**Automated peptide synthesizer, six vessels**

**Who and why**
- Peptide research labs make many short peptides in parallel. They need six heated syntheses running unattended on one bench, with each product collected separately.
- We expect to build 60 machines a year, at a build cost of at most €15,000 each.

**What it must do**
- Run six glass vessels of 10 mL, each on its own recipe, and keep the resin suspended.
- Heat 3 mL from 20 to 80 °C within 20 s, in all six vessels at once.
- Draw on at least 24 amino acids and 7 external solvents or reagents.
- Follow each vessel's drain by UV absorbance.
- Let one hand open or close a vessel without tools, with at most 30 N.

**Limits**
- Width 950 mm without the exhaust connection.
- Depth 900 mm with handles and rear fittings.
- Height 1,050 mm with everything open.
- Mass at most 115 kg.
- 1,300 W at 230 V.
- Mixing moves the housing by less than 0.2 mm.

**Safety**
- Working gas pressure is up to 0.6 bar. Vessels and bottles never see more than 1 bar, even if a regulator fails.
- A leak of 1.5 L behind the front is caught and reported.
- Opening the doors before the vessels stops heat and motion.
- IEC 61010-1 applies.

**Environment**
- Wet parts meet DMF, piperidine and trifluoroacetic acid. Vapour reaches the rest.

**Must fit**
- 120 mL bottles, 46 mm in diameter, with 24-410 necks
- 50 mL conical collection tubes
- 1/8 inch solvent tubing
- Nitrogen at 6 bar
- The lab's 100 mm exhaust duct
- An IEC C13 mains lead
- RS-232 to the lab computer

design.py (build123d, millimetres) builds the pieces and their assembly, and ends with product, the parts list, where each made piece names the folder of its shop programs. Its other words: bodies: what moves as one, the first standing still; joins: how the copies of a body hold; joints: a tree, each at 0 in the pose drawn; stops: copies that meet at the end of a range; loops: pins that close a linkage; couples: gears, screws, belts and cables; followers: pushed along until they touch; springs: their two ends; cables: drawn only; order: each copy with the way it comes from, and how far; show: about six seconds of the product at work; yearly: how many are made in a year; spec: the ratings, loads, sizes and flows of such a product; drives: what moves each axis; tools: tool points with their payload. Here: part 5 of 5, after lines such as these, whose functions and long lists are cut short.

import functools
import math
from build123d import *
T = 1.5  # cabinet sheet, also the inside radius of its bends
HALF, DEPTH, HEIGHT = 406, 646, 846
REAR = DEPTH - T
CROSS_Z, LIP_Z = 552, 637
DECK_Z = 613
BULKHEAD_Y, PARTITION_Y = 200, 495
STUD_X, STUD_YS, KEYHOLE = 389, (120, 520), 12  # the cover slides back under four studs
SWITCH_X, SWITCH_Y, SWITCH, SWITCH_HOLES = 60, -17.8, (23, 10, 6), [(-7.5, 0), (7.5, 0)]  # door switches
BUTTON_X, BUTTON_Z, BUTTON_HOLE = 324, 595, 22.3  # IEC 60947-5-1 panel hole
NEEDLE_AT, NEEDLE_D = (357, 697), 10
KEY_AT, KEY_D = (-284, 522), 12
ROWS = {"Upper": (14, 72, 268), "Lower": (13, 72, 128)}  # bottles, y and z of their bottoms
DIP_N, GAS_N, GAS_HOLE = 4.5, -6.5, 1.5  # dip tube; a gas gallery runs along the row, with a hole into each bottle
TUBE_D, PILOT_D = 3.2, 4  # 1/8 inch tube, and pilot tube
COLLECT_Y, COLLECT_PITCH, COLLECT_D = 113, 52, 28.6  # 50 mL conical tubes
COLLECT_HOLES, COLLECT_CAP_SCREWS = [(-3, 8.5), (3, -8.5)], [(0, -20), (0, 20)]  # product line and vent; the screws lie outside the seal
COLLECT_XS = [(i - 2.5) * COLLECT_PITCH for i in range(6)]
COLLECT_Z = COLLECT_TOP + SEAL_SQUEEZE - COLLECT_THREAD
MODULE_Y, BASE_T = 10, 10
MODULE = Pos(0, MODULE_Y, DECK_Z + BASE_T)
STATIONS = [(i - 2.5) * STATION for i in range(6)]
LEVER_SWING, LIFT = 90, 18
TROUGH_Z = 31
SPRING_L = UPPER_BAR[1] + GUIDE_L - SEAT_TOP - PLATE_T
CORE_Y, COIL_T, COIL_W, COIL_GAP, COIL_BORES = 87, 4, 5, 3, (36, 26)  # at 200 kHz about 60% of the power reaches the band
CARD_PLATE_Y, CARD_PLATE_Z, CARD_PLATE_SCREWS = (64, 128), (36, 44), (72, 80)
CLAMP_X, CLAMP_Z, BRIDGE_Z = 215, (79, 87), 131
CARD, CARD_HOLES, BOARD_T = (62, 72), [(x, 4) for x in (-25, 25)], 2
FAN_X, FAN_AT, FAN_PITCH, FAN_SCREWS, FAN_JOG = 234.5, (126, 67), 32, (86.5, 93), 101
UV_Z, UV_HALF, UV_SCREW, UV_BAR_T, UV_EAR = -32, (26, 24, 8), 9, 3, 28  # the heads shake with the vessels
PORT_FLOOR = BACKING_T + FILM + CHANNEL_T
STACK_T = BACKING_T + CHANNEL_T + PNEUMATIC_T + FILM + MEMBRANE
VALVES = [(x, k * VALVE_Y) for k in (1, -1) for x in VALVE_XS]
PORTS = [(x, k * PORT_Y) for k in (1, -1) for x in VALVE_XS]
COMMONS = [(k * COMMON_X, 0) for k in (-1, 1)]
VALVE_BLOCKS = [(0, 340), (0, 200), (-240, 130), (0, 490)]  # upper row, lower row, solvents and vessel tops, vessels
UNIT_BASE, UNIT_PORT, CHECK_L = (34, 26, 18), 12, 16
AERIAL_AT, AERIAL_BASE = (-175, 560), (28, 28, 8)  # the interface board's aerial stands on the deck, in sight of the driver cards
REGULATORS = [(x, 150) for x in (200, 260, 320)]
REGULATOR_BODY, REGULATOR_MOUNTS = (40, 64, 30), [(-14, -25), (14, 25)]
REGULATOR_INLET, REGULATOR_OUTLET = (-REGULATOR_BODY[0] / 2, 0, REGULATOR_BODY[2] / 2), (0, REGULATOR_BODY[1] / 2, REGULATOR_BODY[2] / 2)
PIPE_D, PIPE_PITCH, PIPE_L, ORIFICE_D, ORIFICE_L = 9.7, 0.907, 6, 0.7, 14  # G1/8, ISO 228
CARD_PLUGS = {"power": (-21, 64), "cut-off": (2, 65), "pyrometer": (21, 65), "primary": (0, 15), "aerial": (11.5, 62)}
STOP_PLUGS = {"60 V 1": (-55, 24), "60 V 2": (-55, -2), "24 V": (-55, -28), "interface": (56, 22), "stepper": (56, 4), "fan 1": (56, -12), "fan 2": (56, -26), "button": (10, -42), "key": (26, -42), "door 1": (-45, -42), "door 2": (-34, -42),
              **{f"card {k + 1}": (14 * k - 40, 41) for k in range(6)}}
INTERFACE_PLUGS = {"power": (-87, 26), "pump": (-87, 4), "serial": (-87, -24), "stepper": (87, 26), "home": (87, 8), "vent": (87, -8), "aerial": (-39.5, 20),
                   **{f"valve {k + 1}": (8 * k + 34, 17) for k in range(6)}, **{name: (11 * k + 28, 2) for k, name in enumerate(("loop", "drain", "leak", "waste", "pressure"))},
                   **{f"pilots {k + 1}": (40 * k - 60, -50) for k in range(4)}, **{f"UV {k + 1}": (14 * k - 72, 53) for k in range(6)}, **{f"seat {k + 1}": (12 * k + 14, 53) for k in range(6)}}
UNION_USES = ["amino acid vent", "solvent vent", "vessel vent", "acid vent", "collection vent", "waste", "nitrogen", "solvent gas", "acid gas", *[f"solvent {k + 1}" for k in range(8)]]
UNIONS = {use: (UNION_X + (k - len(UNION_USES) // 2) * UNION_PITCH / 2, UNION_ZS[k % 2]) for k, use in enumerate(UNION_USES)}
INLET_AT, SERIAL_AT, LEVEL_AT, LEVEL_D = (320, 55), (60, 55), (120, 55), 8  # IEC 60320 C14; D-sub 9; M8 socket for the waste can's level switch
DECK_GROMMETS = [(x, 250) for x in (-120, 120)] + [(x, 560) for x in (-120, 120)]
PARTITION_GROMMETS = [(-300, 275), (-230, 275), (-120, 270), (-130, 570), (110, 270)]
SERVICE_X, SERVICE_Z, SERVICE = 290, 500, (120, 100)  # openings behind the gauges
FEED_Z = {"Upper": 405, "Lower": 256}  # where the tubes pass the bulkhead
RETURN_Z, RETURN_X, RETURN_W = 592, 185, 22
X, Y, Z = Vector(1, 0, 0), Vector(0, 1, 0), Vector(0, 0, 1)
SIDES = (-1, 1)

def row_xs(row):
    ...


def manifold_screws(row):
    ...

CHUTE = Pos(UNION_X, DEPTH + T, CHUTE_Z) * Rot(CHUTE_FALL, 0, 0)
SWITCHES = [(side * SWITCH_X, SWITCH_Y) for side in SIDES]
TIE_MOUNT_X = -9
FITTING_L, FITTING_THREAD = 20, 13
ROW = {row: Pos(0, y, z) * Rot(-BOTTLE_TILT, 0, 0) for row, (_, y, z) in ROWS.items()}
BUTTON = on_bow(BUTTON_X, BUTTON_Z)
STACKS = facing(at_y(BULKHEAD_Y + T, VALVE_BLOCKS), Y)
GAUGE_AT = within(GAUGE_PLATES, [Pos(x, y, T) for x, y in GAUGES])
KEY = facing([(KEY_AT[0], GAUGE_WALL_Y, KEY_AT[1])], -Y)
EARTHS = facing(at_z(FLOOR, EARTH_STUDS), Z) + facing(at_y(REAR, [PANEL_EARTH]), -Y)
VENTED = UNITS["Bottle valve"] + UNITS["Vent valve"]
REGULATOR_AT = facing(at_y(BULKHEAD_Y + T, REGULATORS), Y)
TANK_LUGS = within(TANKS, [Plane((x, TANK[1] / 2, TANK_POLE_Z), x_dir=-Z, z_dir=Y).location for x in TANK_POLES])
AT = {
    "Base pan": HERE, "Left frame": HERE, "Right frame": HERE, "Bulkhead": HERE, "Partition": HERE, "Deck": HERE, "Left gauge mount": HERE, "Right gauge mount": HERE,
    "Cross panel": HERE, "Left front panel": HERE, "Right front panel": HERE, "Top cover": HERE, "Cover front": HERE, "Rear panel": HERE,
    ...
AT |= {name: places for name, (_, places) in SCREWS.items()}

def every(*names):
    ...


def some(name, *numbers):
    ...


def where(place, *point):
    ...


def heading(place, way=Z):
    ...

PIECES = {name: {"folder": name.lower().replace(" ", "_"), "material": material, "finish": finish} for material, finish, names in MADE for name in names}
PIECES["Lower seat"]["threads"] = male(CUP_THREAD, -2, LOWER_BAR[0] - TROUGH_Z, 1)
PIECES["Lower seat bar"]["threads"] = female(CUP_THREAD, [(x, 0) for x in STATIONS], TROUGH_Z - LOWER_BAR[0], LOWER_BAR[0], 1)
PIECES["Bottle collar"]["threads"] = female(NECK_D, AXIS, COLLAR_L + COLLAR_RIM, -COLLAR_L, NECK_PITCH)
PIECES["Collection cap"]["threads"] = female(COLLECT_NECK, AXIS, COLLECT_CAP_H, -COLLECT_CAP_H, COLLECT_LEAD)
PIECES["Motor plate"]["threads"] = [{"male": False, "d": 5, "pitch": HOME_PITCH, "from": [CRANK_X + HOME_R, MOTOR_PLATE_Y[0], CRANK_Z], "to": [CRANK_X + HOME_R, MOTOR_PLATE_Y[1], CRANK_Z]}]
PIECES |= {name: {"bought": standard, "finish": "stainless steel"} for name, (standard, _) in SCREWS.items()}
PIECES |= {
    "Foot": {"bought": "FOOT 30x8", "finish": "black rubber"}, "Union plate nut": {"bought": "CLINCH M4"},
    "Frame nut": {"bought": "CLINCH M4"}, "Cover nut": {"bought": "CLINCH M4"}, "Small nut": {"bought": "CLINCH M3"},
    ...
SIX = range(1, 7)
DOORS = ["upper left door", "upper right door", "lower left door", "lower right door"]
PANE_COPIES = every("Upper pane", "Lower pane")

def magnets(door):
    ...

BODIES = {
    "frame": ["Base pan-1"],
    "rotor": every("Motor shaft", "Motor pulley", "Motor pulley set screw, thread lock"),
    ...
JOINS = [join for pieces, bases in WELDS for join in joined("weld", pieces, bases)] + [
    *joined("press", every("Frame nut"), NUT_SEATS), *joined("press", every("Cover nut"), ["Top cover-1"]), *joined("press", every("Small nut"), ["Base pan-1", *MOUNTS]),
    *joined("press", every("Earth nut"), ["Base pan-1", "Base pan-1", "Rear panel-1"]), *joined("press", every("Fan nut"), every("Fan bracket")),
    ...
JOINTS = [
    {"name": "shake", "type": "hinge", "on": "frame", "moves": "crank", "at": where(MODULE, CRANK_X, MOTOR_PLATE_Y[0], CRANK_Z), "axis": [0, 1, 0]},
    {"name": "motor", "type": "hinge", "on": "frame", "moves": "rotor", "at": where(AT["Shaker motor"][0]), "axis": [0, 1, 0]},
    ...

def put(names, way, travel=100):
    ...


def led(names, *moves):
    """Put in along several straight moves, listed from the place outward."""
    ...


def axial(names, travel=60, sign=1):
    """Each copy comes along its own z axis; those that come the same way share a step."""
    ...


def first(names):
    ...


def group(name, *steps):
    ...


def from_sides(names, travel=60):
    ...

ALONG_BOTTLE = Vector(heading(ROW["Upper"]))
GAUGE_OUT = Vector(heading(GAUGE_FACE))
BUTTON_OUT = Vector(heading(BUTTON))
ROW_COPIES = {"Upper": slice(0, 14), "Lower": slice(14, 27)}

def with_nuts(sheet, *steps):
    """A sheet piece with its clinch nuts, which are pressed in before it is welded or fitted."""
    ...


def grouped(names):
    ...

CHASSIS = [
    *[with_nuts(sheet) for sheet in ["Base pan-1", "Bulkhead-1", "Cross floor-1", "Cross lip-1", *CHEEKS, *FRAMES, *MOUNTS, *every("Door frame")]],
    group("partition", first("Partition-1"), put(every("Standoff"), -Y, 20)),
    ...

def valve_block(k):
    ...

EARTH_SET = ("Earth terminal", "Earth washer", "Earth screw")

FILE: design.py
SERVICES = [
    put(every("Heater supply", "Logic supply", "Stepper driver"), Y, 200), led(every("Supply screw"), -Y * 100, X * 800),
    group("leak tray", first("Leak tray-1"), put("Leak sensor-1", Z, 30)), put("@leak tray", -Y, 500),
    group("unions", first("Union plate-1"), put(every("Union", "Nitrogen union"), Y), put(every("Union nut", "Nitrogen union nut"), -Y, 200)), put("@unions", heading(CHUTE, Y), 200), *axial("Union plate screw"),
    *[step for k in range(1, 5) for step in (valve_block(k), led(f"@valve block {k}", Y * 90, X * 800))], led(every("Valve block screw"), Y * 90, X * 800),
    *[group(f"regulator {k}", first(f"Regulator-{k}"), *axial([valve], 20)) for k, valve in enumerate(every("Restrictor", "Relief valve"), 1)],
    led([f"@regulator {k}" for k in range(1, 4)], Y * 60, X * 300), led(every("Regulator screw"), Y * 100, X * 300), led("Pressure sensor-1", Y * 100, X * 350),
    *[group(f"bottle valve {k}", first(f"Bottle valve-{k}"), put(f"Check valve-{k}", -X, 20), put(f"Vent check valve-{k}", X, 20)) for k in range(1, 5)],
    led([f"@bottle valve {k}" for k in range(1, 5)], Y * 100, X * 800), group("vent valve", first("Vent valve-1"), put("Vent check valve-5", X, 20)), led("@vent valve", Y * 100, -X * 350),
    led(every("Wash valve", "Loop valve", "Fluid sensor"), Y * 100, -X * 650), led(every("Bulkhead screw"), Y * 100, X * 800),
    led(every("Pilot manifold"), -Y * 90, X * 800), *axial("Pilot screw", 20), led("Vacuum pump-1", Z * 90, X * 300), *axial("Pump screw, thread lock", 20),
    put(every("Stop board", "Interface board"), Y, 200), *axial("Board screw", 200), put(every("Level socket", "Mains inlet"), Y),
    led(every("Level socket nut", "Serial socket"), -Y * 30, Z * 70, Y * 100), *axial("Inlet screw"), *[put(some(name, 1, 2), Z, 100) for name in EARTH_SET],
]

FRONT = [
    put("Stop legend-1", BUTTON_OUT), put(every("Stop button", "Stop head"), BUTTON_OUT), put("Stop nut-1", -BUTTON_OUT, 20), led("Stop contacts-1", -BUTTON_OUT * 10, Z * 250),
    put("Needle valve-1", -Y), put("Needle valve nut-1", Y, 40),
    *[step for k in (1, 2) for step in (
        group(f"gauge panel {k}", first(f"Gauge plate-{k}"), put([f"{name}-{i}" for name in ("Gauge", "Gauge dial", "Gauge pointer", "Gauge glass") for i in (2 * k - 1, 2 * k)], GAUGE_OUT),
              put(some("Gauge nut", 2 * k - 1, 2 * k), -GAUGE_OUT)),
        led(f"@gauge panel {k}", GAUGE_OUT * 35, -Y * 150))],
    *axial("Gauge plate screw", 15),
    group("collection bar", first("Collection manifold-1"), put(every("Collection seal"), -Z, 20), put(every("Collection cap"), -Z, 20), *axial("Collection cap screw", 30),
          *axial("Collection fitting", 20), put(every("Hanger"), Z, 20)),
    led("@collection bar", -Z * 70, -Y * 220), *axial("Collection screw", 250), put(every("Key switch", "Key"), -Y, 150), put("Key switch nut-1", Y, 150),
    group("sill", first("Sill-1"), *axial("Sill screw", 20)), led(every("Collection tube"), -Z * 16.5, -Y * 200), led("@sill", Z * 20, -Y * 130),
    put(every("Door switch"), Z, 130), *axial("Door switch screw", 130),
]


def pyrometer(k):
    return group(f"pyrometer {k}", first(f"Pyrometer housing-{k}"), *axial([f"Pyrometer-{k}"], 20), *axial([f"Limit sensor-{k}"], 20))


def clamp(k):
    return group(f"clamp {k}", first(f"Upper seat-{k}"), put(f"Nose screw-{k}", -Z, 20), put(f"Mouth seal-{k}", -Z, 20),
                 group(f"seat plate {k}", first(f"Seat plate-{k}"), put(some("Guide bush", 2 * k - 1, 2 * k), Z, 20)), put(f"@seat plate {k}", Z), put(f"Seat screw-{k}", Z), put(f"Flag-{k}", Z), put(f"Flag screw, thread lock-{k}", Z),
                 group(f"lever {k}", first(f"Lever-{k}"), put(f"Lever bush-{k}", X, 20), put(f"Lever grip-{k}", -Y, 120)), put(f"@lever {k}", Z),
                 led(f"Cam roller-{k}", Z * 12, X * 30), put(f"Cam pin-{k}", -X, 30))


CARRIAGE = group(
    "carriage", first("Back plate-1"), *[step for k in (1, 2, 3) for step in (group(f"rib {k}", first(f"Rib-{k}"), put(some("Linear bush", 2 * k - 1, 2 * k), X, 40)), led(f"@rib {k}", Y * 60))],
    *axial("Back plate screw, thread lock"), *map(pyrometer, range(1, 6)), put([f"@pyrometer {k}" for k in range(1, 6)], Y), *axial("Pyrometer screw, thread lock"),
    *[step for k in SIX for step in (group(f"heater {k}", first(f"Coil carrier-{k}"), put(f"Induction coil-{k}", -Z, 20),
                                           put([f"Thermal cut-off-{k}", *some("Thermal pad", 2 * k - 1, 2 * k)], Z, 20)), led(f"@heater {k}", -Z * 6, Y * 200))],
    *axial("Carrier screw, thread lock"), group("lower bar", first("Lower seat bar-1"), put(every("Lower seat"), Z, 30), put(every("Stem seal"), Z, 30), *axial("Outlet fitting", 20),
                                                put("Front strip-1", -Y, 20), *axial("Strip screw, thread lock", 20)),
    put("@lower bar", -Y), *axial("Lower bar screw, thread lock"), put("Upper seat bar-1", -Y), *axial("Upper bar screw, thread lock"), put(every("Vessel"), Z, 150),
    *[step for k in SIX for step in (clamp(k), put(f"@clamp {k}", Z))], put(every("Gas fitting"), Y, 120), put(every("Clamp spring"), Z), put(every("Spring post"), Z),
)


def link_with_bearings(k, name):
    return group(name.lower(), first(f"{name}-1"), put([f"Big end inner-{k}", f"Big end outer-{k}"], Y, 20), put(f"Eccentric-{k}", -Y, 30), put(f"Damper-{k}", Y, 20),
                 put([f"Small end inner-{k}", f"Small end outer-{k}"], Y, 20))


DRIVE = group(
    "drive", first("Motor plate-1"), put(["Crank bearing inner-1", "Crank bearing outer-1"], -Y, 20), put("Crank shaft-1", -Y), put("Home sensor-1", -Y, 40), put("Home sensor nut-1", Y, 20),
    link_with_bearings(1, "Carriage link"), put("@carriage link", -Y), put("Eccentric set screw, thread lock-1", Z, 20), put("Shim-1", -Y), put(every("Pillar"), -Y), put(every("Pillar screw, thread lock")[:2], Y),
    group("guide", first("Guide plate-1"), put(["Crank bearing inner-2", "Crank bearing outer-2"], Y, 20), put("Profile rail-1", -Y), *axial("Profile rail screw, thread lock")),
    put("@guide", -Y), put(every("Pillar screw, thread lock")[2:], -Y), put(every("Rail block"), X, 120),
    link_with_bearings(2, "Weight link"), put("@weight link", -Y), put("Eccentric set screw, thread lock-2", -Z, 30),
    put("Short spacer-1", -Y), put("Counterweight-1", -Y), *axial("Counterweight screw, thread lock"), *axial("Weight pin screw, thread lock"),
    put(every("Shaker motor", "Motor shaft"), -Y), *axial("Motor screw, thread lock"), put(every("Motor pulley", "Crank pulley"), Y), put("Motor pulley set screw, thread lock-1", Z, 40), put("Crank pulley set screw, thread lock-1", Z, 20),
    {"put": ["Belt-1"], "in_place": "wound"},  # it is endless, and is slipped over the unflanged crank pulley
)

REACTOR = group(
    "reactor module", CARRIAGE, first("@carriage"), put(every("Guide rod"), X, 500), put("Left upright-1", -X),
    group("right upright", first("Right upright-1"), pyrometer(6), put("@pyrometer 6", X), *axial("Side pyrometer screw")), put("@right upright", X),
    *axial("Rod set screw, thread lock"), put(every("Rod cap"), Y), *axial("Rod cap screw, thread lock"), put("Module base-1", -Z), *axial("Upright screw, thread lock"), *from_sides(every("Tie post")), *axial("Tie post screw"),
    group("lever blocks", first("Tie bar-1"), put(every("Lever block"), -Y), *axial("Lever block screw")), put("@lever blocks", Z), *axial("Tie bar screw"),
    put("Lever axle-1", -X, 500), *axial("Axle set screw"), put(every("Plunger", "Plunger ball"), Z, 30),
    group("sensors", first("Sensor bar-1"), put(every("Seat sensor"), -Y), put(every("Sensor cap"), Y), *axial("Seat sensor screw")), put("@sensors", Y), *axial("Sensor bar screw"),
    put("Long spacer-1", Y), DRIVE, put("@drive", Y, 150), *axial("Motor plate screw, thread lock"), *axial("Carriage pin screw, thread lock"),
    group("tanks", first("Card plate-1"), put(every("Tank capacitor"), -Z), *axial("Tank screw")), put("@tanks", Y), *axial("Card plate screw"),
    put(every("Transformer"), Y), put(every("Tank lug"), Y), *axial("Tank lug screw, thread lock"), put(every("Core cap"), Z), put("Core clamp-1", Z), *axial("Core screw"),
    group("bridge", first("Cable bridge-1"), put(every("Tie mount"), Z, 20), *axial("Tie mount screw", 20), *axial("Tie mount nut", 20)), put("@bridge", Z), *axial("Bridge screw", 12), put(every("Driver card"), Y), *axial("Card screw"),
    *map(with_nuts, every("Fan bracket")), put(grouped(every("Fan bracket")), Y), *axial("Fan bracket screw"), *from_sides(every("Fan")), *axial("Fan screw"),
    *[group(f"UV {k}", first(f"UV half-{k}"), put(lamp, Y if k < 7 else -Y, 20)) for k, lamp in enumerate(every("UV detector", "UV emitter"), 1)],
    group("UV heads", first("UV bar-1"), put([f"@UV {k}" for k in range(1, 7)], -Y), put([f"@UV {k}" for k in range(7, 13)], -Y), *axial("UV head screw, thread lock")),
    put("@UV heads", -Z), *axial("UV bar screw, thread lock"),
)


def bottle_row(row, *moves):
    count = len(manifold_screws("Upper"))
    held = every("Manifold screw")[:count] if row == "Upper" else every("Manifold screw")[count:]
    fittings = every("Manifold fitting")[ROW_COPIES[row]] + some("Gallery fitting", list(ROWS).index(row) + 1)
    return [group(f"{row} gallery", first(f"{row} manifold-1"), put(f"{row} gallery strip-1", ALONG_BOTTLE, 20)),
            group(f"{row} row", first(f"{row} bottle rail-1"), put(every("Bottle collar")[ROW_COPIES[row]], ALONG_BOTTLE), put(every("Bottle seal")[ROW_COPIES[row]], ALONG_BOTTLE),
                  put(f"@{row} gallery", ALONG_BOTTLE), *axial(held, 160), *axial(fittings, 20)),
            led(f"@{row} row", *moves), *axial(every("Bottle rail screw")[:4] if row == "Upper" else every("Bottle rail screw")[4:], 15)]


CLOSING = [
    put(every("Door washer"), -Y),
    *[step for k, door in enumerate(DOORS, 1) for step in (
        group(door, first(f"Hinge post-{k}"), put(PANE_COPIES[k - 1], -Y), put(some("Pane screw", 2 * k - 1, 2 * k), -Y), put([f"Door pull-{k}", *magnets(k)], -Y, 20)),
        put(f"@{door}", -Y, 150))],
    put(some("Door pivot", 2, 4, 6, 8), Z, 330), led(some("Door pivot", 1, 3), -Z * 105, -Y * 100), led(some("Door pivot", 5, 7), -Z * 70, -Y * 100),
    *bottle_row("Lower", -Y * 250), *bottle_row("Upper", -Y * 25, -Z * 12, -Y * 230), *axial("Cheek screw", 20), led(every("Bottle"), -ALONG_BOTTLE * 15, -Y * 250),
    put("Aerial-1", Z, 300), REACTOR, put("@reactor module", Z, 320), led(every("Module screw, thread lock"), -Z * 78, -Y * 150),
    led("Service cover-1", -Z * 20, -Y * 100), *axial("Service cover screw", 30),
    *[step for k, side in zip((1, 2), SIDES) for step in (
        group(f"side door {k}", first(f"Side door-{k}"), put([f"Grip-{k}", *some("Latch", 2 * k - 1, 2 * k)], side * X), put(some("Latch nut", 2 * k - 1, 2 * k), -side * X)),
        put(f"@side door {k}", side * X), led(some("Latch tongue", 2 * k - 1, 2 * k), -side * X * 40, Z * 150))], *axial("Side door screw"),
    group("cover", first("Top cover-1"), put("Cover front-1", -Y), put(every("Cover runner"), -Z), *axial("Cover nut", 10)), led("@cover", -Y * KEYHOLE, Z * 7, -Y * 66, Z * 150),
    with_nuts("Rear panel-1", *[put(f"{name}-3", -Y, 20) for name in EARTH_SET]), put("@Rear panel-1", Y), *axial("Rear screw"),
    group("drawer", first("Drawer pan-1"), put("Drawer front-1", -Y), put("Drawer knob-1", -Y), *axial("Knob screw", 30), put("Drawer rod-1", Y, 20), *axial("Drawer rod screw, thread lock", 30)),
    put("@drawer", -Y, 500),
    put("Elbow clamp-1", -X), put("Elbow-1", -X), *axial("Hose", 60), *axial("Hose clamp", 30, -1), put(every("Vial", "Vial rack"), -Y, 150),
]


# ---------------------------------------------------------------- tubes and cables
def run(d, finish, *corners, body="frame", fast=0):
    """Straight from corner to corner, with round bends; its first corners, so many as fast says, travel with a body."""
    points = [Vector(p) for p in corners]
    legs = [b - a for a, b in zip(points, points[1:])]
    stations = [(0, points[0], legs[0])]
    for k, (a, b) in enumerate(zip(legs, legs[1:]), 1):
        room = min(a.length * (0.9 if k == 1 else 0.48), b.length * (0.9 if k == len(legs) - 1 else 0.48))
        reach = min(room, max(4.5 * d * math.tan(math.radians(a.get_angle(b)) / 2), d))
        stations += [(k, points[k] - a.normalized() * reach, a), (k, points[k] + b.normalized() * reach, b)]
    stations.append((len(legs), points[-1], legs[-1]))
    return {"d": d, "finish": finish, "through": [[body if k < fast else "frame", [round(v, 2) for v in p], [round(v, 4) for v in way.normalized()]] for k, p, way in stations]}


def tube(*corners, **more):
    return run(3.1, "#e8ebe8 plastic", *corners, **more)


def gas(*corners, d=3.1):
    return run(d, "#3f7fc4 plastic", *corners)


def lead(d, *corners, **more):
    return run(d, "black rubber", *corners, **more)


def ring(centre, k, count, r=7):
    """The place of one of several lines side by side in a grommet."""
    return centre[0] + r * math.cos(2 * math.pi * k / count), centre[1] + r * math.sin(2 * math.pi * k / count)


def into_port(block, port, lane):
    """The last two corners of a tube that ends in a valve block."""
    x, y, z = where(STACKS[block], *port, PORT_FLOOR)
    return (x, lane, z), (x, y, z)


def past_pilots(block, port, lane, z):
    """The last corners of a tube that comes from the height z, between the pilot tubes, to a port on either edge."""
    end = into_port(block, port, lane)
    x, _, level = end[0]
    if (z < level) == (port[1] > 0):
        return (x, lane, z), *end
    return (x + 10, lane, z), (x + 10, lane, level), *end


def into_plug(board, plug, rise):
    """The last two corners of a cable that ends on a board."""
    return where(board, *plug, rise), where(board, *plug, BOARD_T)


def through_partition(grommet, k, count, ahead, behind, r=7):
    x, z = ring(PARTITION_GROMMETS[grommet], k, count, r)
    return (x, ahead, z), (x, behind, z)


def through_deck(grommet, k, count, above, below, r=7):
    x, y = ring(DECK_GROMMETS[grommet], k, count, r)
    return (x, y, above), (x, y, below)


def from_manifold(row, x, n, start):
    """Up out of a bottle row, to the height where it turns back through the bulkhead."""
    foot = Vector(where(ROW[row], x, n, start))
    return foot, foot + ALONG_BOTTLE * ((FEED_Z[row] - foot.Z) / ALONG_BOTTLE.Z)


def amino_acid_lines(row, block):
    """Each starts in the lowest corner of its bottle. The middle bottles feed the upper ports, the outer ones the lower ports."""
    xs = row_xs(row)
    lines = []
    for order, ports in ((xs[3:10], PORTS[7:]), (xs[:3] + xs[10:], PORTS[14 - len(xs):7])):
        for k, (x, port) in enumerate(zip(order, ports)):
            lane = 252 + 4 * k
            end = into_port(block, port, lane)
            round_the_side = [(x, lane, end[0][2])] if port[1] > 0 else []
            lines.append(tube(where(ROW[row], x, 16, 4), *from_manifold(row, x, DIP_N, 70), (x, lane, FEED_Z[row]), *round_the_side, *end))
    return lines


def at_unit(place, side, lane):
    """From a valve's port out to a lane. Side -1 is its inlet, which is shut at rest, 1 the port that is open at rest, and 0 the common one."""
    reach = UNIT_BASE[0] / 2 + CHECK_L * any(place is valve for valve in (AT["Bottle valve"] if side < 0 else VENTED))
    start, out = [where(place, *((side * (reach + off), 0) if side else (0, UNIT_BASE[1] / 2 + off)), UNIT_PORT) for off in (0, 24)]
    return start, out, (out[0], lane, out[2])


def bottle_gas(row, fitting, valve):
    """From a row's gallery up to its hand hole, and on to its valve."""
    (x, y, z), over = where(fitting, 0, 0, FITTING_L + 20), FEED_Z[row] + 10
    return gas(where(fitting), (x, y, z), (x, y, over), (x, 295, over), *at_unit(valve, 0, 295)[::-1])


def link_blocks(one, two, ends, lane):
    return tube(*into_port(one, COMMONS[ends[0]], lane)[::-1], *into_port(two, COMMONS[ends[1]], lane))


TOP_PORTS, SOLVENT_PORTS = PORTS[:3] + PORTS[7:10], PORTS[3:7] + PORTS[10:]

def vessel_lines(k):
    x, cup, lane = STATIONS[k], COLLECT_XS[k], 252 + 4 * k
    low = MODULE.position.Z + UV_Z - 27
    # below its UV head the outlet tube hangs free for 190, as far as the bulkhead: shaking strains it by 0.1%
    outlet = tube(where(AT["Outlet fitting"][k]), (x, MODULE_Y, low), (x, 50, low), (x, 82, RETURN_Z - 5), (x, lane, RETURN_Z - 5), *into_port(3, PORTS[7 + k + k // 3], lane), body="carriage", fast=4)
    around, end, arch, slot = math.copysign(95 + 4 * abs(k - 2.5), cup), into_port(3, PORTS[k], lane + 26), DECK_Z - 6, RETURN_Z + 4
    inlet, vent = [[(cup + u, COLLECT_Y + v, start), (cup + u, COLLECT_Y + v, arch), (cup + u, 155, arch), (cup + u, 185, slot), (cup + u, y, slot)]
                   for (u, v), start, y in zip(COLLECT_HOLES, (COLLECT_Z + 6, AT["Collection fitting"][0].position.Z), (lane + 26, 400))]
    fumes = tube(*vent, (-100, 415, 540), (-100, 415, 300), *down_to_union("collection vent"))
    collect = tube(*inlet, (around, lane + 26, 545), (around, lane + 26, end[0][2]), *end)
    over = MODULE.position.Z + BRIDGE_Z + 7
    down = through_deck(0, k, 6, over - 20 + 4 * k, 560)
    top = tube((x, 66, over + 3), (x + TIE_MOUNT_X, MODULE_Y + CORE_Y, over), (x + TIE_MOUNT_X, 180, over), *down, (down[1][0], lane + 62, 500), (down[1][0], lane + 62, 260),
               *past_pilots(2, TOP_PORTS[k], lane + 62, 195))
    rise = [(0, 0, [0, 1, 0]), (0, FITTING_L, [0, 1, 0]), (-7, FITTING_L + 11, [0, 0.6, 0.8])]  # over the guide rod
    top["through"][:0] = [[f"seat {k + 1}", where(AT["Gas fitting"][k], 0, up, back), way] for up, back, way in rise]
    return [outlet, collect, fumes, top]


def from_union(use, y):
    """In from the union plate, through the wet duct."""
    x, z = UNIONS[use]
    return (x, DEPTH - 8, z), (x, y, z)


def down_to_union(use):
    """Down between the pilot tubes, well ahead of the duct: the bight lets the union plate draw out by 90."""
    (x, z), y = UNIONS[use], 345 + 4 * UNION_USES.index(use)
    return (x // 20 * 20 + 10, y, 270), (x // 20 * 20 + 10, y, z), *from_union(use, 440)[::-1]


def solvent_line(k, inlet):
    """With a loop of slack for the union plate."""
    x, _ = UNIONS[f"solvent {k + 1}"]
    return tube(*from_union(f"solvent {k + 1}", 410), (x, 410, 160), (x, 340, 160), (x, 340, 70), *past_pilots(2, inlet, 256 + 4 * k, 70))


def from_gauge(k, lane):
    x = GAUGE_AT[k].position.X
    return where(GAUGE_AT[k], 0, 0, -27), where(GAUGE_AT[k], 0, 0, -42), (x, 170, SERVICE_Z - 35), (x, lane, SERVICE_Z - 35)


REGULATOR_Y = BULKHEAD_Y + T + REGULATOR_INLET[2]


def from_regulator(k, port, z):
    x, foot = REGULATORS[k][0] + 12 * port, REGULATORS[k][1] + REGULATOR_BODY[1] / 2
    return (x, REGULATOR_Y, foot), (x, REGULATOR_Y, z)


def into_pilots(block, y, rise):
    """Supply ports and the plug lie in the ends of a pilot manifold; rise is above its middle."""
    x, z = VALVE_BLOCKS[block]
    return (x + 125, y, z + rise), (x + 85, y, z + rise)


def over_pump(k, z):
    return where(AT["Vacuum pump"][0], 14 + 8 * k, 0, 105), where(AT["Vacuum pump"][0], 14 + 8 * k, 0, z)


def through_sensor(k):
    return [where(AT["Fluid sensor"][k], 0, y, UNIT_PORT) for y in (-32, 28)]


def from_supply(valve, side, k):
    """Nitrogen at bottle pressure to a valve's port."""
    lane, z, end = 320 + 4 * k, 284, at_unit(valve, side, 320 + 4 * k)
    return gas(*from_regulator(2, 0, 205), (REGULATORS[2][0], lane, 205), (REGULATORS[2][0], lane, z), *[(end[2][0], lane, z)] * (abs(end[2][0] - REGULATORS[2][0]) > 30), *end[::-1])


def to_vent(valve, k, use):
    return tube(*at_unit(valve, 1, 300 + 4 * k), *down_to_union(use)[valve is VENT:])


NEEDLE_X, NEEDLE_Z = NEEDLE_AT
VENT, WASH, LOOP, BOTTLE_VALVES = *[AT[name][0] for name in ("Vent valve", "Wash valve", "Loop valve")], AT["Bottle valve"]
# One gallery runs from the solvent valves through both amino acid blocks, the loop valve and the 1 mL metering loop to the vessel block.
# It begins at the first solvent, passes through every seat and ends at the waste valve, so a rinse to waste leaves no blind leg.
# The vessels' tops have a gallery of their own, which the vent valve opens to the vent at rest, and to nitrogen when it is switched.
# Each bottle row, the solvents and the acid have their own bottle valve, which vents them at rest and after a stop, with a check valve before it and one in its vent.
# Amino acids, solvents with the base, vessels, acid and collection tubes each vent through a union of their own.
# The restrictor passes 28 L/min from a supply of 6 bar. A relief valve in the outlet of the mixing regulator, and one in that of the bottle regulator, blow that off
# at under 0.9 bar, into the exhausted cabinet; they lie ahead of the check valves, in clean nitrogen.
#   meter: a bottle's valve and the waste valve; 0.6 bar in the bottle pushes, until the fluid sensor at the loop's end sees liquid
#   fill: loop valve switched, the vessel's outlet valve and its top valve; nitrogen empties the loop into the vessel, and the top vents
#   top wash: wash valve switched, and the vessel's top, outlet and waste valves; the first solvent is sprayed on the wall and runs down it
#   mix: the mixing valve, outlet and top; the needle valve sets the bubbles
#   drain or collect: vent valve switched, top, outlet, and the waste valve, until the second fluid sensor sees gas, or that tube's valve
#   purge: the purge valve, and the waste valve or a vessel
# Lines that share a regulator, the pump or a union meet in a tee
TUBES = [
    *amino_acid_lines("Upper", 0), *amino_acid_lines("Lower", 1), *[line for k in range(6) for line in vessel_lines(k)],
    *[solvent_line(k, inlet) for k, inlet in enumerate(SOLVENT_PORTS)],
    tube(*into_port(3, PORTS[6], 330)[::-1], (130, 330, 502), *through_sensor(1), (130, 310, 442), (130, 365, 300), *down_to_union("waste")),
    link_blocks(2, 1, (1, 0), 290), link_blocks(1, 0, (1, 1), 295), tube(*into_port(0, COMMONS[0], 305)[::-1], *at_unit(LOOP, 1, 305)[::-1]),
    tube(*at_unit(LOOP, 0, 380), (-130, 380, 557), *through_sensor(0), (-130, 290, 497), *into_port(3, COMMONS[0], 290)),  # metering loop
    *[gas(where(stack, x, y, STACK_T + 2), where(pilots, x, -y, 34), d=PILOT_D) for stack, pilots in zip(STACKS, AT["Pilot manifold"]) for x, y in VALVES],
    gas(*from_union("nitrogen", 300), (-100, 300, 62), (140, 300, 62), (140, 300, REGULATORS[0][1]), *[where(AT["Restrictor"][0], 0, 0, ORIFICE_L + off) for off in (26, 0)]),
    *[gas((a + 20, REGULATOR_Y, z), (b - 20, REGULATOR_Y, z)) for (a, z), (b, _) in zip(REGULATORS, REGULATORS[1:])],
    *[from_supply(valve, -1, k) for k, valve in enumerate([*BOTTLE_VALVES, LOOP, VENT])],
    *[to_vent(valve, k, f"{use} vent") for k, (valve, use) in enumerate(zip(VENTED, ("amino acid", "amino acid", "solvent", "acid", "vessel")))],
    *map(bottle_gas, ROWS, AT["Gallery fitting"], BOTTLE_VALVES),
    *[gas(*at_unit(valve, 0, 310), *down_to_union(use)) for use, valve in zip(("solvent gas", "acid gas"), BOTTLE_VALVES[2:])],
    gas(*from_regulator(2, 0, 205), (REGULATORS[2][0], 306, 205), *at_unit(AT["Pressure sensor"][0], 0, 306)[::-1]),
    gas(*from_regulator(2, 0, 205), (340, 310, 205), (340, 310, 62), (-60, 310, 62), *past_pilots(1, PORTS[0], 290, 120)),  # purge
    tube(*into_port(2, COMMONS[0], 275)[::-1], *at_unit(WASH, 0, 275)[::-1]), tube(*at_unit(WASH, 1, 285), *at_unit(VENT, 0, 285)[::-1]),  # to the vessels' tops
    tube(*from_union("solvent 1", 330), (UNIONS["solvent 1"][0], 330, 215), *at_unit(WASH, -1, 330)[::-1]),  # top wash
    gas(*from_gauge(0, 340), (-300, 340, 425), (150, 340, 425), *from_regulator(0, -1, 230)[::-1]), gas(*from_gauge(1, 350), (-220, 350, 420), *over_pump(4, 410)[::-1]),
    gas(*from_gauge(2, 300), *from_regulator(1, -1, 300)[::-1]), gas(*from_gauge(3, 310), *from_regulator(2, 0, 320)[::-1]),
    *[gas(*from_regulator(0, 1, 205 + 5 * k), (170 + 4 * k, 420, 260), *into_pilots(k, PARTITION_Y - 30, 9)) for k in (0, 1, 3)],
    gas(*[where(REGULATOR_AT[0] * Pos(REGULATOR_OUTLET), 0, y, 0) for y in (0, 28)], (160, 300, 90), (140, 400, 139), *into_pilots(2, PARTITION_Y - 30, 9)),
    *[gas(*over_pump(k, 150), (215, 440, 150), *into_pilots(k, PARTITION_Y - 30, -9)) for k in range(4)],
    gas((NEEDLE_X, 26, NEEDLE_Z), (NEEDLE_X, 220, NEEDLE_Z), *through_deck(1, 0, 2, 670, 560), (230, 300, 420), *from_regulator(1, 1, 330)[::-1]),
    gas((NEEDLE_X, 13, NEEDLE_Z - 5), (NEEDLE_X, 13, 660), (NEEDLE_X, 200, 660), *through_deck(1, 1, 2, 660, 560), *past_pilots(3, PORTS[10], 310, 555)),  # mixing
]

STOP_AT, INTERFACE_ON = AT["Stop board"][0], AT["Interface board"][0]
SUPPLY_AT = AT["Heater supply"] + AT["Logic supply"]


def on_terminal(k, across, rise):
    """The last two corners of a cable on a supply's screw terminals."""
    x, z = (-104, 20.5) if k < 2 else (-56, 15)
    return where(SUPPLY_AT[k], x, across, rise), where(SUPPLY_AT[k], x, across, z)


def to_interface(plug, rise=45):
    return into_plug(INTERFACE_ON, INTERFACE_PLUGS[plug], rise)


def to_stop(plug, rise=50):
    return into_plug(STOP_AT, STOP_PLUGS[plug], rise)


def tank_leads(card, side, lug):
    """One end of the winding, and the feed from one switch; both are crimped in the same lug."""
    (u, v), (x, y, z) = CARD_PLUGS["primary"], where(lug, 18, 0, 2)
    plug = into_plug(card, (u + 4 * side, v), 20.5)
    return [lead(4, (x, y, MODULE.position.Z + CARD_PLATE_Z[1]), (x, y, z)), lead(1.6, *plug[::-1], (x, plug[0][1] - 2, z + 5), where(lug, 16, 0, 4))]


def station_leads(k):
    x, card, n = STATIONS[k], AT["Driver card"][k], k + 1
    power, pyro, cut = (into_plug(card, CARD_PLUGS[plug], rise) for plug, rise in (("power", 22), ("pyrometer", 40), ("cut-off", 40)))
    eyes = [[where(AT[name][k], 0, 0, z) for z in (1, 13)] for name in ("Pyrometer", "Limit sensor")]
    sensor, uv = where(AT["Seat sensor"][k], 0, 7, 6), MODULE.position.Z + UV_Z
    probe, out = where(AT["Thermal cut-off"][k], 0, 8, 2), math.copysign(5, x)
    leads = [
        lead(3.5, *power[::-1], (*power[0][:2], 748), (power[0][0], 420, 748), *through_deck(3, k, 6, 700, 570, 5), *to_stop(f"card {n}")),
        lead(1.6, *into_plug(card, CARD_PLUGS["primary"], 23)),  # centre tap
        *[line for side, lug in zip(SIDES[::-1], TANK_LUGS[2 * k:2 * k + 2]) for line in tank_leads(card, side, lug)],
        lead(2, probe, (x, 66, probe[2]), (x - 6, 66, 722), *cut, body="carriage", fast=2),
        lead(2.5, sensor, (*sensor[:2], 812), (sensor[0], 400, 812), *through_deck(2, k, 9, 700, 560, 8), *to_interface(f"seat {n}", 40)),
        lead(3, where(AT["UV detector"][k], 0, 0, 9), (x, 40, uv), (x, 80, RETURN_Z + 4), (x, 330, RETURN_Z + 4), *through_partition(3, 2 * k, 12, 450, 530, 8), *to_interface(f"UV {n}", 32),
             body="carriage", fast=3),
        lead(3, where(AT["UV emitter"][k], 0, 0, 9), (x, -9, uv), (x + out, -9, uv - 21), (x + out, 45, uv - 21), (x + out, 82, RETURN_Z), (x + out, 330, RETURN_Z),
             *through_partition(3, 2 * k + 1, 12, 450, 535, 8), *to_interface(f"UV {n}", 38), body="carriage", fast=5),
    ]
    if k < 5:
        return leads + [lead(2, *eye, (eye[0][0] + 9.5, 66, 724), *pyro, body="carriage", fast=2) for eye in eyes]
    return leads + [lead(2, (u, y, z), (241, y, z + 2), (side, y, 740), (side, 56, 735), (side, 56, 782), (side, 115, 782), (pyro[0][0], 115, 750), *into_plug(card, CARD_PLUGS["pyrometer"], 24))
                    for ((u, y, z), _), side in zip(eyes, (231, 228))]


def door_leads(k):
    """Both wires of a door switch, down behind the cross panel and back to the stop board."""
    (middle, y), (across, up) = SWITCHES[k], STOP_PLUGS[f"door {k + 1}"]
    return [lead(1.3, (x, y + SWITCH[1] / 2, LIP_Z + 3), (x, -5.5, LIP_Z + 3), (x, -5.5, 566), (x, 50, 566), (x, 82, RETURN_Z), (x, 380, RETURN_Z), (120 + side, 420, 560),
                 *through_partition(4, 8 * k + 4 + side / 2, 24, 425, 570, 8), *into_plug(STOP_AT, (across + side, up), 68)) for side, x in zip(SIDES, (middle - 1, middle + 1))]


def from_unit(place, height, grommet, k, plug):
    """The lead of a valve or sensor on the bulkhead."""
    start = where(place, 0, 0, height)
    return lead(3, start, (start[0], 400, start[2]), *through_partition(grommet, k, 7, 435, 560 + 4 * k), *to_interface(plug, 56 + 4 * k))


MOTOR_BOX, HOME_TAIL = where(AT["Shaker motor"][0], 37, 0, -29), where(AT["Home sensor"][0])
# Supply rails:
#   mains, 100 to 235 V, 10 A: entry module (switch, fuse) to the three supplies; earth to its own stud on the base pan, and from a second one to the rear panel
#     with all six heaters on it draws 1,300 W; below 150 V they take turns
#   60 V, 10 A, twice: heater supplies to the stop board (fuse, relay), then three driver cards each, 3 A a card, to their transformers
#     at 133 V and 200 kHz each tank circulates 37 A, between the winding and the capacitor that its ends are bolted to (1.4 W of loss); card, plug and feed carry only the 3 A
#   24 V, 4.5 A: logic supply to the stop board (fuse), then fans and the interface board's logic
#   24 V, switched: the stop board's third relay to the stepper driver (2.8 A a winding) and, on the interface board, the pilot solenoids, seven solenoid valves and the vacuum pump
# The three relays are held by a fourth, through both contacts of the stop button, the two door switches and the key switch. Once dropped they stay off until the key is turned to start.
# Without power the pilots pass pressure, so every membrane valve shuts, and the bottles vent. The interface board sees the switched rail fall, clears its outputs and halts the run.
# Each driver card reads its pyrometer and thermocouple, and heats only while its controller sends pulses; set points come by radio, to a helical aerial on the card.
# The limit sensor watches the glass at the band's edge. Over 140 C, or unplugged, it blocks the card's safety timer, whatever pyrometer and controller do:
#   at full power an empty vessel trips it after 4 s, with the band at 330 C (DMF ignites at 445 C), and 3 mL trip it at 92 C
# The thermal cut-off guards turn and carrier, and opens the gate supply at 110 C. A heat-up warms the turn by 30 K, and its pads cool it with a time constant of 1 minute:
#   with a heated step every 4 minutes it stays under 70 C
# The interface board reads the home switch, six seat sensors, six UV detectors, two fluid sensors, the leak and pressure sensors and the waste can's level switch.
# It drives six UV emitters, step and direction, and RS-232.
LEADS = [
    *[lead(6, (INLET_AT[0] - 8 + 8 * k, DEPTH - 30, 45), (INLET_AT[0] - 8 + 8 * k, 580 - 8 * k, 45), (INLET_AT[0] - 8 + 8 * k, 580 - 8 * k, 140), *on_terminal(k, 35, 84 - 8 * k)) for k in range(3)],
    run(3, "#7aa83a plastic", (INLET_AT[0], DEPTH - 30, 34), where(EARTHS[0], 60, 0, 24), where(EARTHS[0], 48, 0, 2), where(EARTHS[0], 18, 0, 2)),
    run(3, "#7aa83a plastic", *[where(EARTHS[1], x, 0, z) for x, z in ((18, 2), (40, 2), (40, 80))], *[where(EARTHS[2], x, 0, z) for x, z in ((55, 30), (45, 2), (18, 2))]),
    *[lead(5, *on_terminal(k, -30, 58)[::-1], *to_stop(plug, 52)) for k, plug in enumerate(("60 V 1", "60 V 2", "24 V"))],
    lead(4, *to_stop("interface")[::-1], *to_interface("power", 50)), lead(4, *to_stop("stepper", 60)[::-1], *into_plug(AT["Stepper driver"][0], (-35, -18), 66)[:1], where(AT["Stepper driver"][0], -35, -18, 33)),
    lead(3, *to_interface("stepper", 56)[::-1], where(AT["Stepper driver"][0], 35, -18, 62), where(AT["Stepper driver"][0], 35, -18, 33)),
    lead(5, MOTOR_BOX, (350, *MOTOR_BOX[1:]), (350, 480, MOTOR_BOX[2]), *through_deck(2, 0, 1, 740, 585, 0), where(AT["Stepper driver"][0], 0, 18, 64), where(AT["Stepper driver"][0], 0, 18, 33)),
    lead(2.5, HOME_TAIL, (HOME_TAIL[0], 43, HOME_TAIL[2]), (345, 43, HOME_TAIL[2] + 10), (345, 470, HOME_TAIL[2] + 10), *through_deck(2, 6, 9, 680, 480, 8), *to_interface("home", 62)),
    *[lead(3, (side * (FAN_X + 7), MODULE_Y + FAN_AT[0] + 20, 690), (side * (FAN_X + 7), 450, 690), *through_deck(3, 2 * k + 1, 12, 670, 500, 10), *to_stop(f"fan {k + 1}", 64)) for k, side in enumerate(SIDES)],
    *[line for k in range(6) for line in station_leads(k)],
    *[lead(5, *into_pilots(k, PARTITION_Y - 14, 0)[::-1], (x + 125, 425, z), (-120, 425, (z + 270) / 2), *through_partition(2, k, 4, 440, 545 + 6 * k, 6), *to_interface(f"pilots {k + 1}", 42 + 6 * k))
      for k, (x, z) in enumerate(VALVE_BLOCKS)],
    *[from_unit(valve, 46, 0, k, plug) for k, (valve, plug) in enumerate(zip([VENT, WASH, LOOP, *BOTTLE_VALVES], ["vent", *[f"valve {n}" for n in SIX]]))],
    *[from_unit(sensor, UNIT_BASE[2], 1, k, plug) for k, (sensor, plug) in enumerate(zip(AT["Fluid sensor"], ("loop", "drain")))],
    lead(3, where(AT["Pressure sensor"][0], 0, 0, 46), where(AT["Pressure sensor"][0], 0, 0, 90), (135, 405, 285), *through_partition(1, 2, 7, 425, 560), *to_interface("pressure", 60)),
    lead(3, where(AT["Leak sensor"][0], 0, 0, 10), where(AT["Leak sensor"][0], 0, 0, 70), (-111, 425, 100), *through_partition(1, 3, 7, 425, 565), *to_interface("leak", 66)),
    lead(3, (LEVEL_AT[0], DEPTH - 12, LEVEL_AT[1]), (LEVEL_AT[0], 580, LEVEL_AT[1]), *to_interface("waste", 72)),
    lead(1.5, *to_interface("aerial", 70)[::-1], *through_deck(2, 4, 9, DECK_Z + 22, 575, 3)[::-1], *[where(AT["Aerial"][0], AERIAL_BASE[0] / 2 + x, 0, 4) for x in (14, 0)]),
    *[line for k in range(2) for line in door_leads(k)],
    lead(4, where(BUTTON, 8, 0, -47), (BUTTON_X, 70, RETURN_Z), (BUTTON_X, 400, RETURN_Z), *through_partition(4, 0, 3, 430, 560), *to_stop("button", 57)),
    lead(3, where(KEY[0], 0, 0, -22), (KEY_AT[0], 380, KEY_AT[1]), (KEY_AT[0], 380, 410), (110, 380, 410), *through_partition(4, 1, 3, 420, 550), *to_stop("key", 47)),
    lead(4, where(AT["Vacuum pump"][0], -70, 0, 50), where(AT["Vacuum pump"][0], -120, 0, 50), *through_partition(4, 2, 3, 440, 580), *to_interface("pump", 77)),
    lead(4, (SERIAL_AT[0], REAR - 10, SERIAL_AT[1]), (SERIAL_AT[0], 570, SERIAL_AT[1]), *to_interface("serial", 67)),
]

product = {
    "name": "Automated peptide synthesizer, six vessels",
    "yearly": 60,
    "pieces": PIECES,
    "bodies": BODIES,
    "joins": JOINS,
    "joints": JOINTS,
    "loops": [{"between": [link, body], "at": where(at, 0, 0, 2.5), "axis": [0, 1, 0]}
              for link, body, at in zip(("carriage link", "weight link"), ("carriage", "counterweight"), AT["Small end inner"])],
    "couples": [{"follows": "motor", "drive": "shake", "between": ["Motor pulley-1", "Crank pulley-1"], "belt": "Belt-1"}],
    "followers": [{"joint": f"seat {k}", "between": [f"Cam roller-{k}", f"Lever-{k}"], "toward": -1} for k in SIX]
    + [{"joint": f"detent {k}", "between": [f"Plunger ball-{k}", f"Lever-{k}"], "toward": -1} for k in SIX],
    "springs": [{"copy": copy, "from": [f"seat {k // 2 + 1}", where(at)], "to": ["carriage", where(at, 0, 0, SPRING_L)]} for k, (copy, at) in enumerate(zip(every("Clamp spring"), AT["Clamp spring"]))],
    "stops": [{"joint": door, "at": 0, "between": [pane, f"Door stop-{k // 2 + 1}"]} for k, (door, pane) in enumerate(zip(DOORS, PANE_COPIES))]
    + [{"joint": f"lever {k}", "at": end, "between": [f"Lever-{k}", f"Lever block-{k}"]} for k in SIX for end in (0, LEVER_SWING)]
    + [{"joint": "drawer", "at": 0, "between": ["Drawer pan-1", "Bulkhead-1"]}],
    # a third of the stepper's holding torque at 1,000 rpm, through the 2.5 : 1 belt
    "drives": [{"joint": "shake", "by": ["Shaker motor-1", "Motor shaft-1"], "rated": 0.45, "peak": 1.3, "speed": 2400}],
    "tools": [{"on": "Lower seat bar-1", "at": where(MODULE, 0, 0, TROUGH_Z), "payload_kg": 0.25}],
    "cables": TUBES + LEADS,
    "order": CHASSIS + SERVICES + FRONT + CLOSING,
    "show": [
        {"move": {"upper left door": 80, "upper right door": 80, **{f"lever {k}": LEVER_SWING for k in SIX}}, "seconds": 1.5},
        {"move": {"upper left door": 0, "upper right door": 0, **{f"lever {k}": 0 for k in SIX}}, "seconds": 1.5},
        {"move": {"shake": 2160}, "seconds": 3, "steady": True},
    ],
    "spec": {"grams": 91000, "volts": 230, "watts": 1300,
             "flows": [{"of": "nitrogen", "bar": 0.35, "in": where(at, 0, 0, 15), "out": where(out, 0, 0, 15), "bore": 1} for at, out in zip(AT["Gas fitting"][:1], AT["Outlet fitting"])]},
}
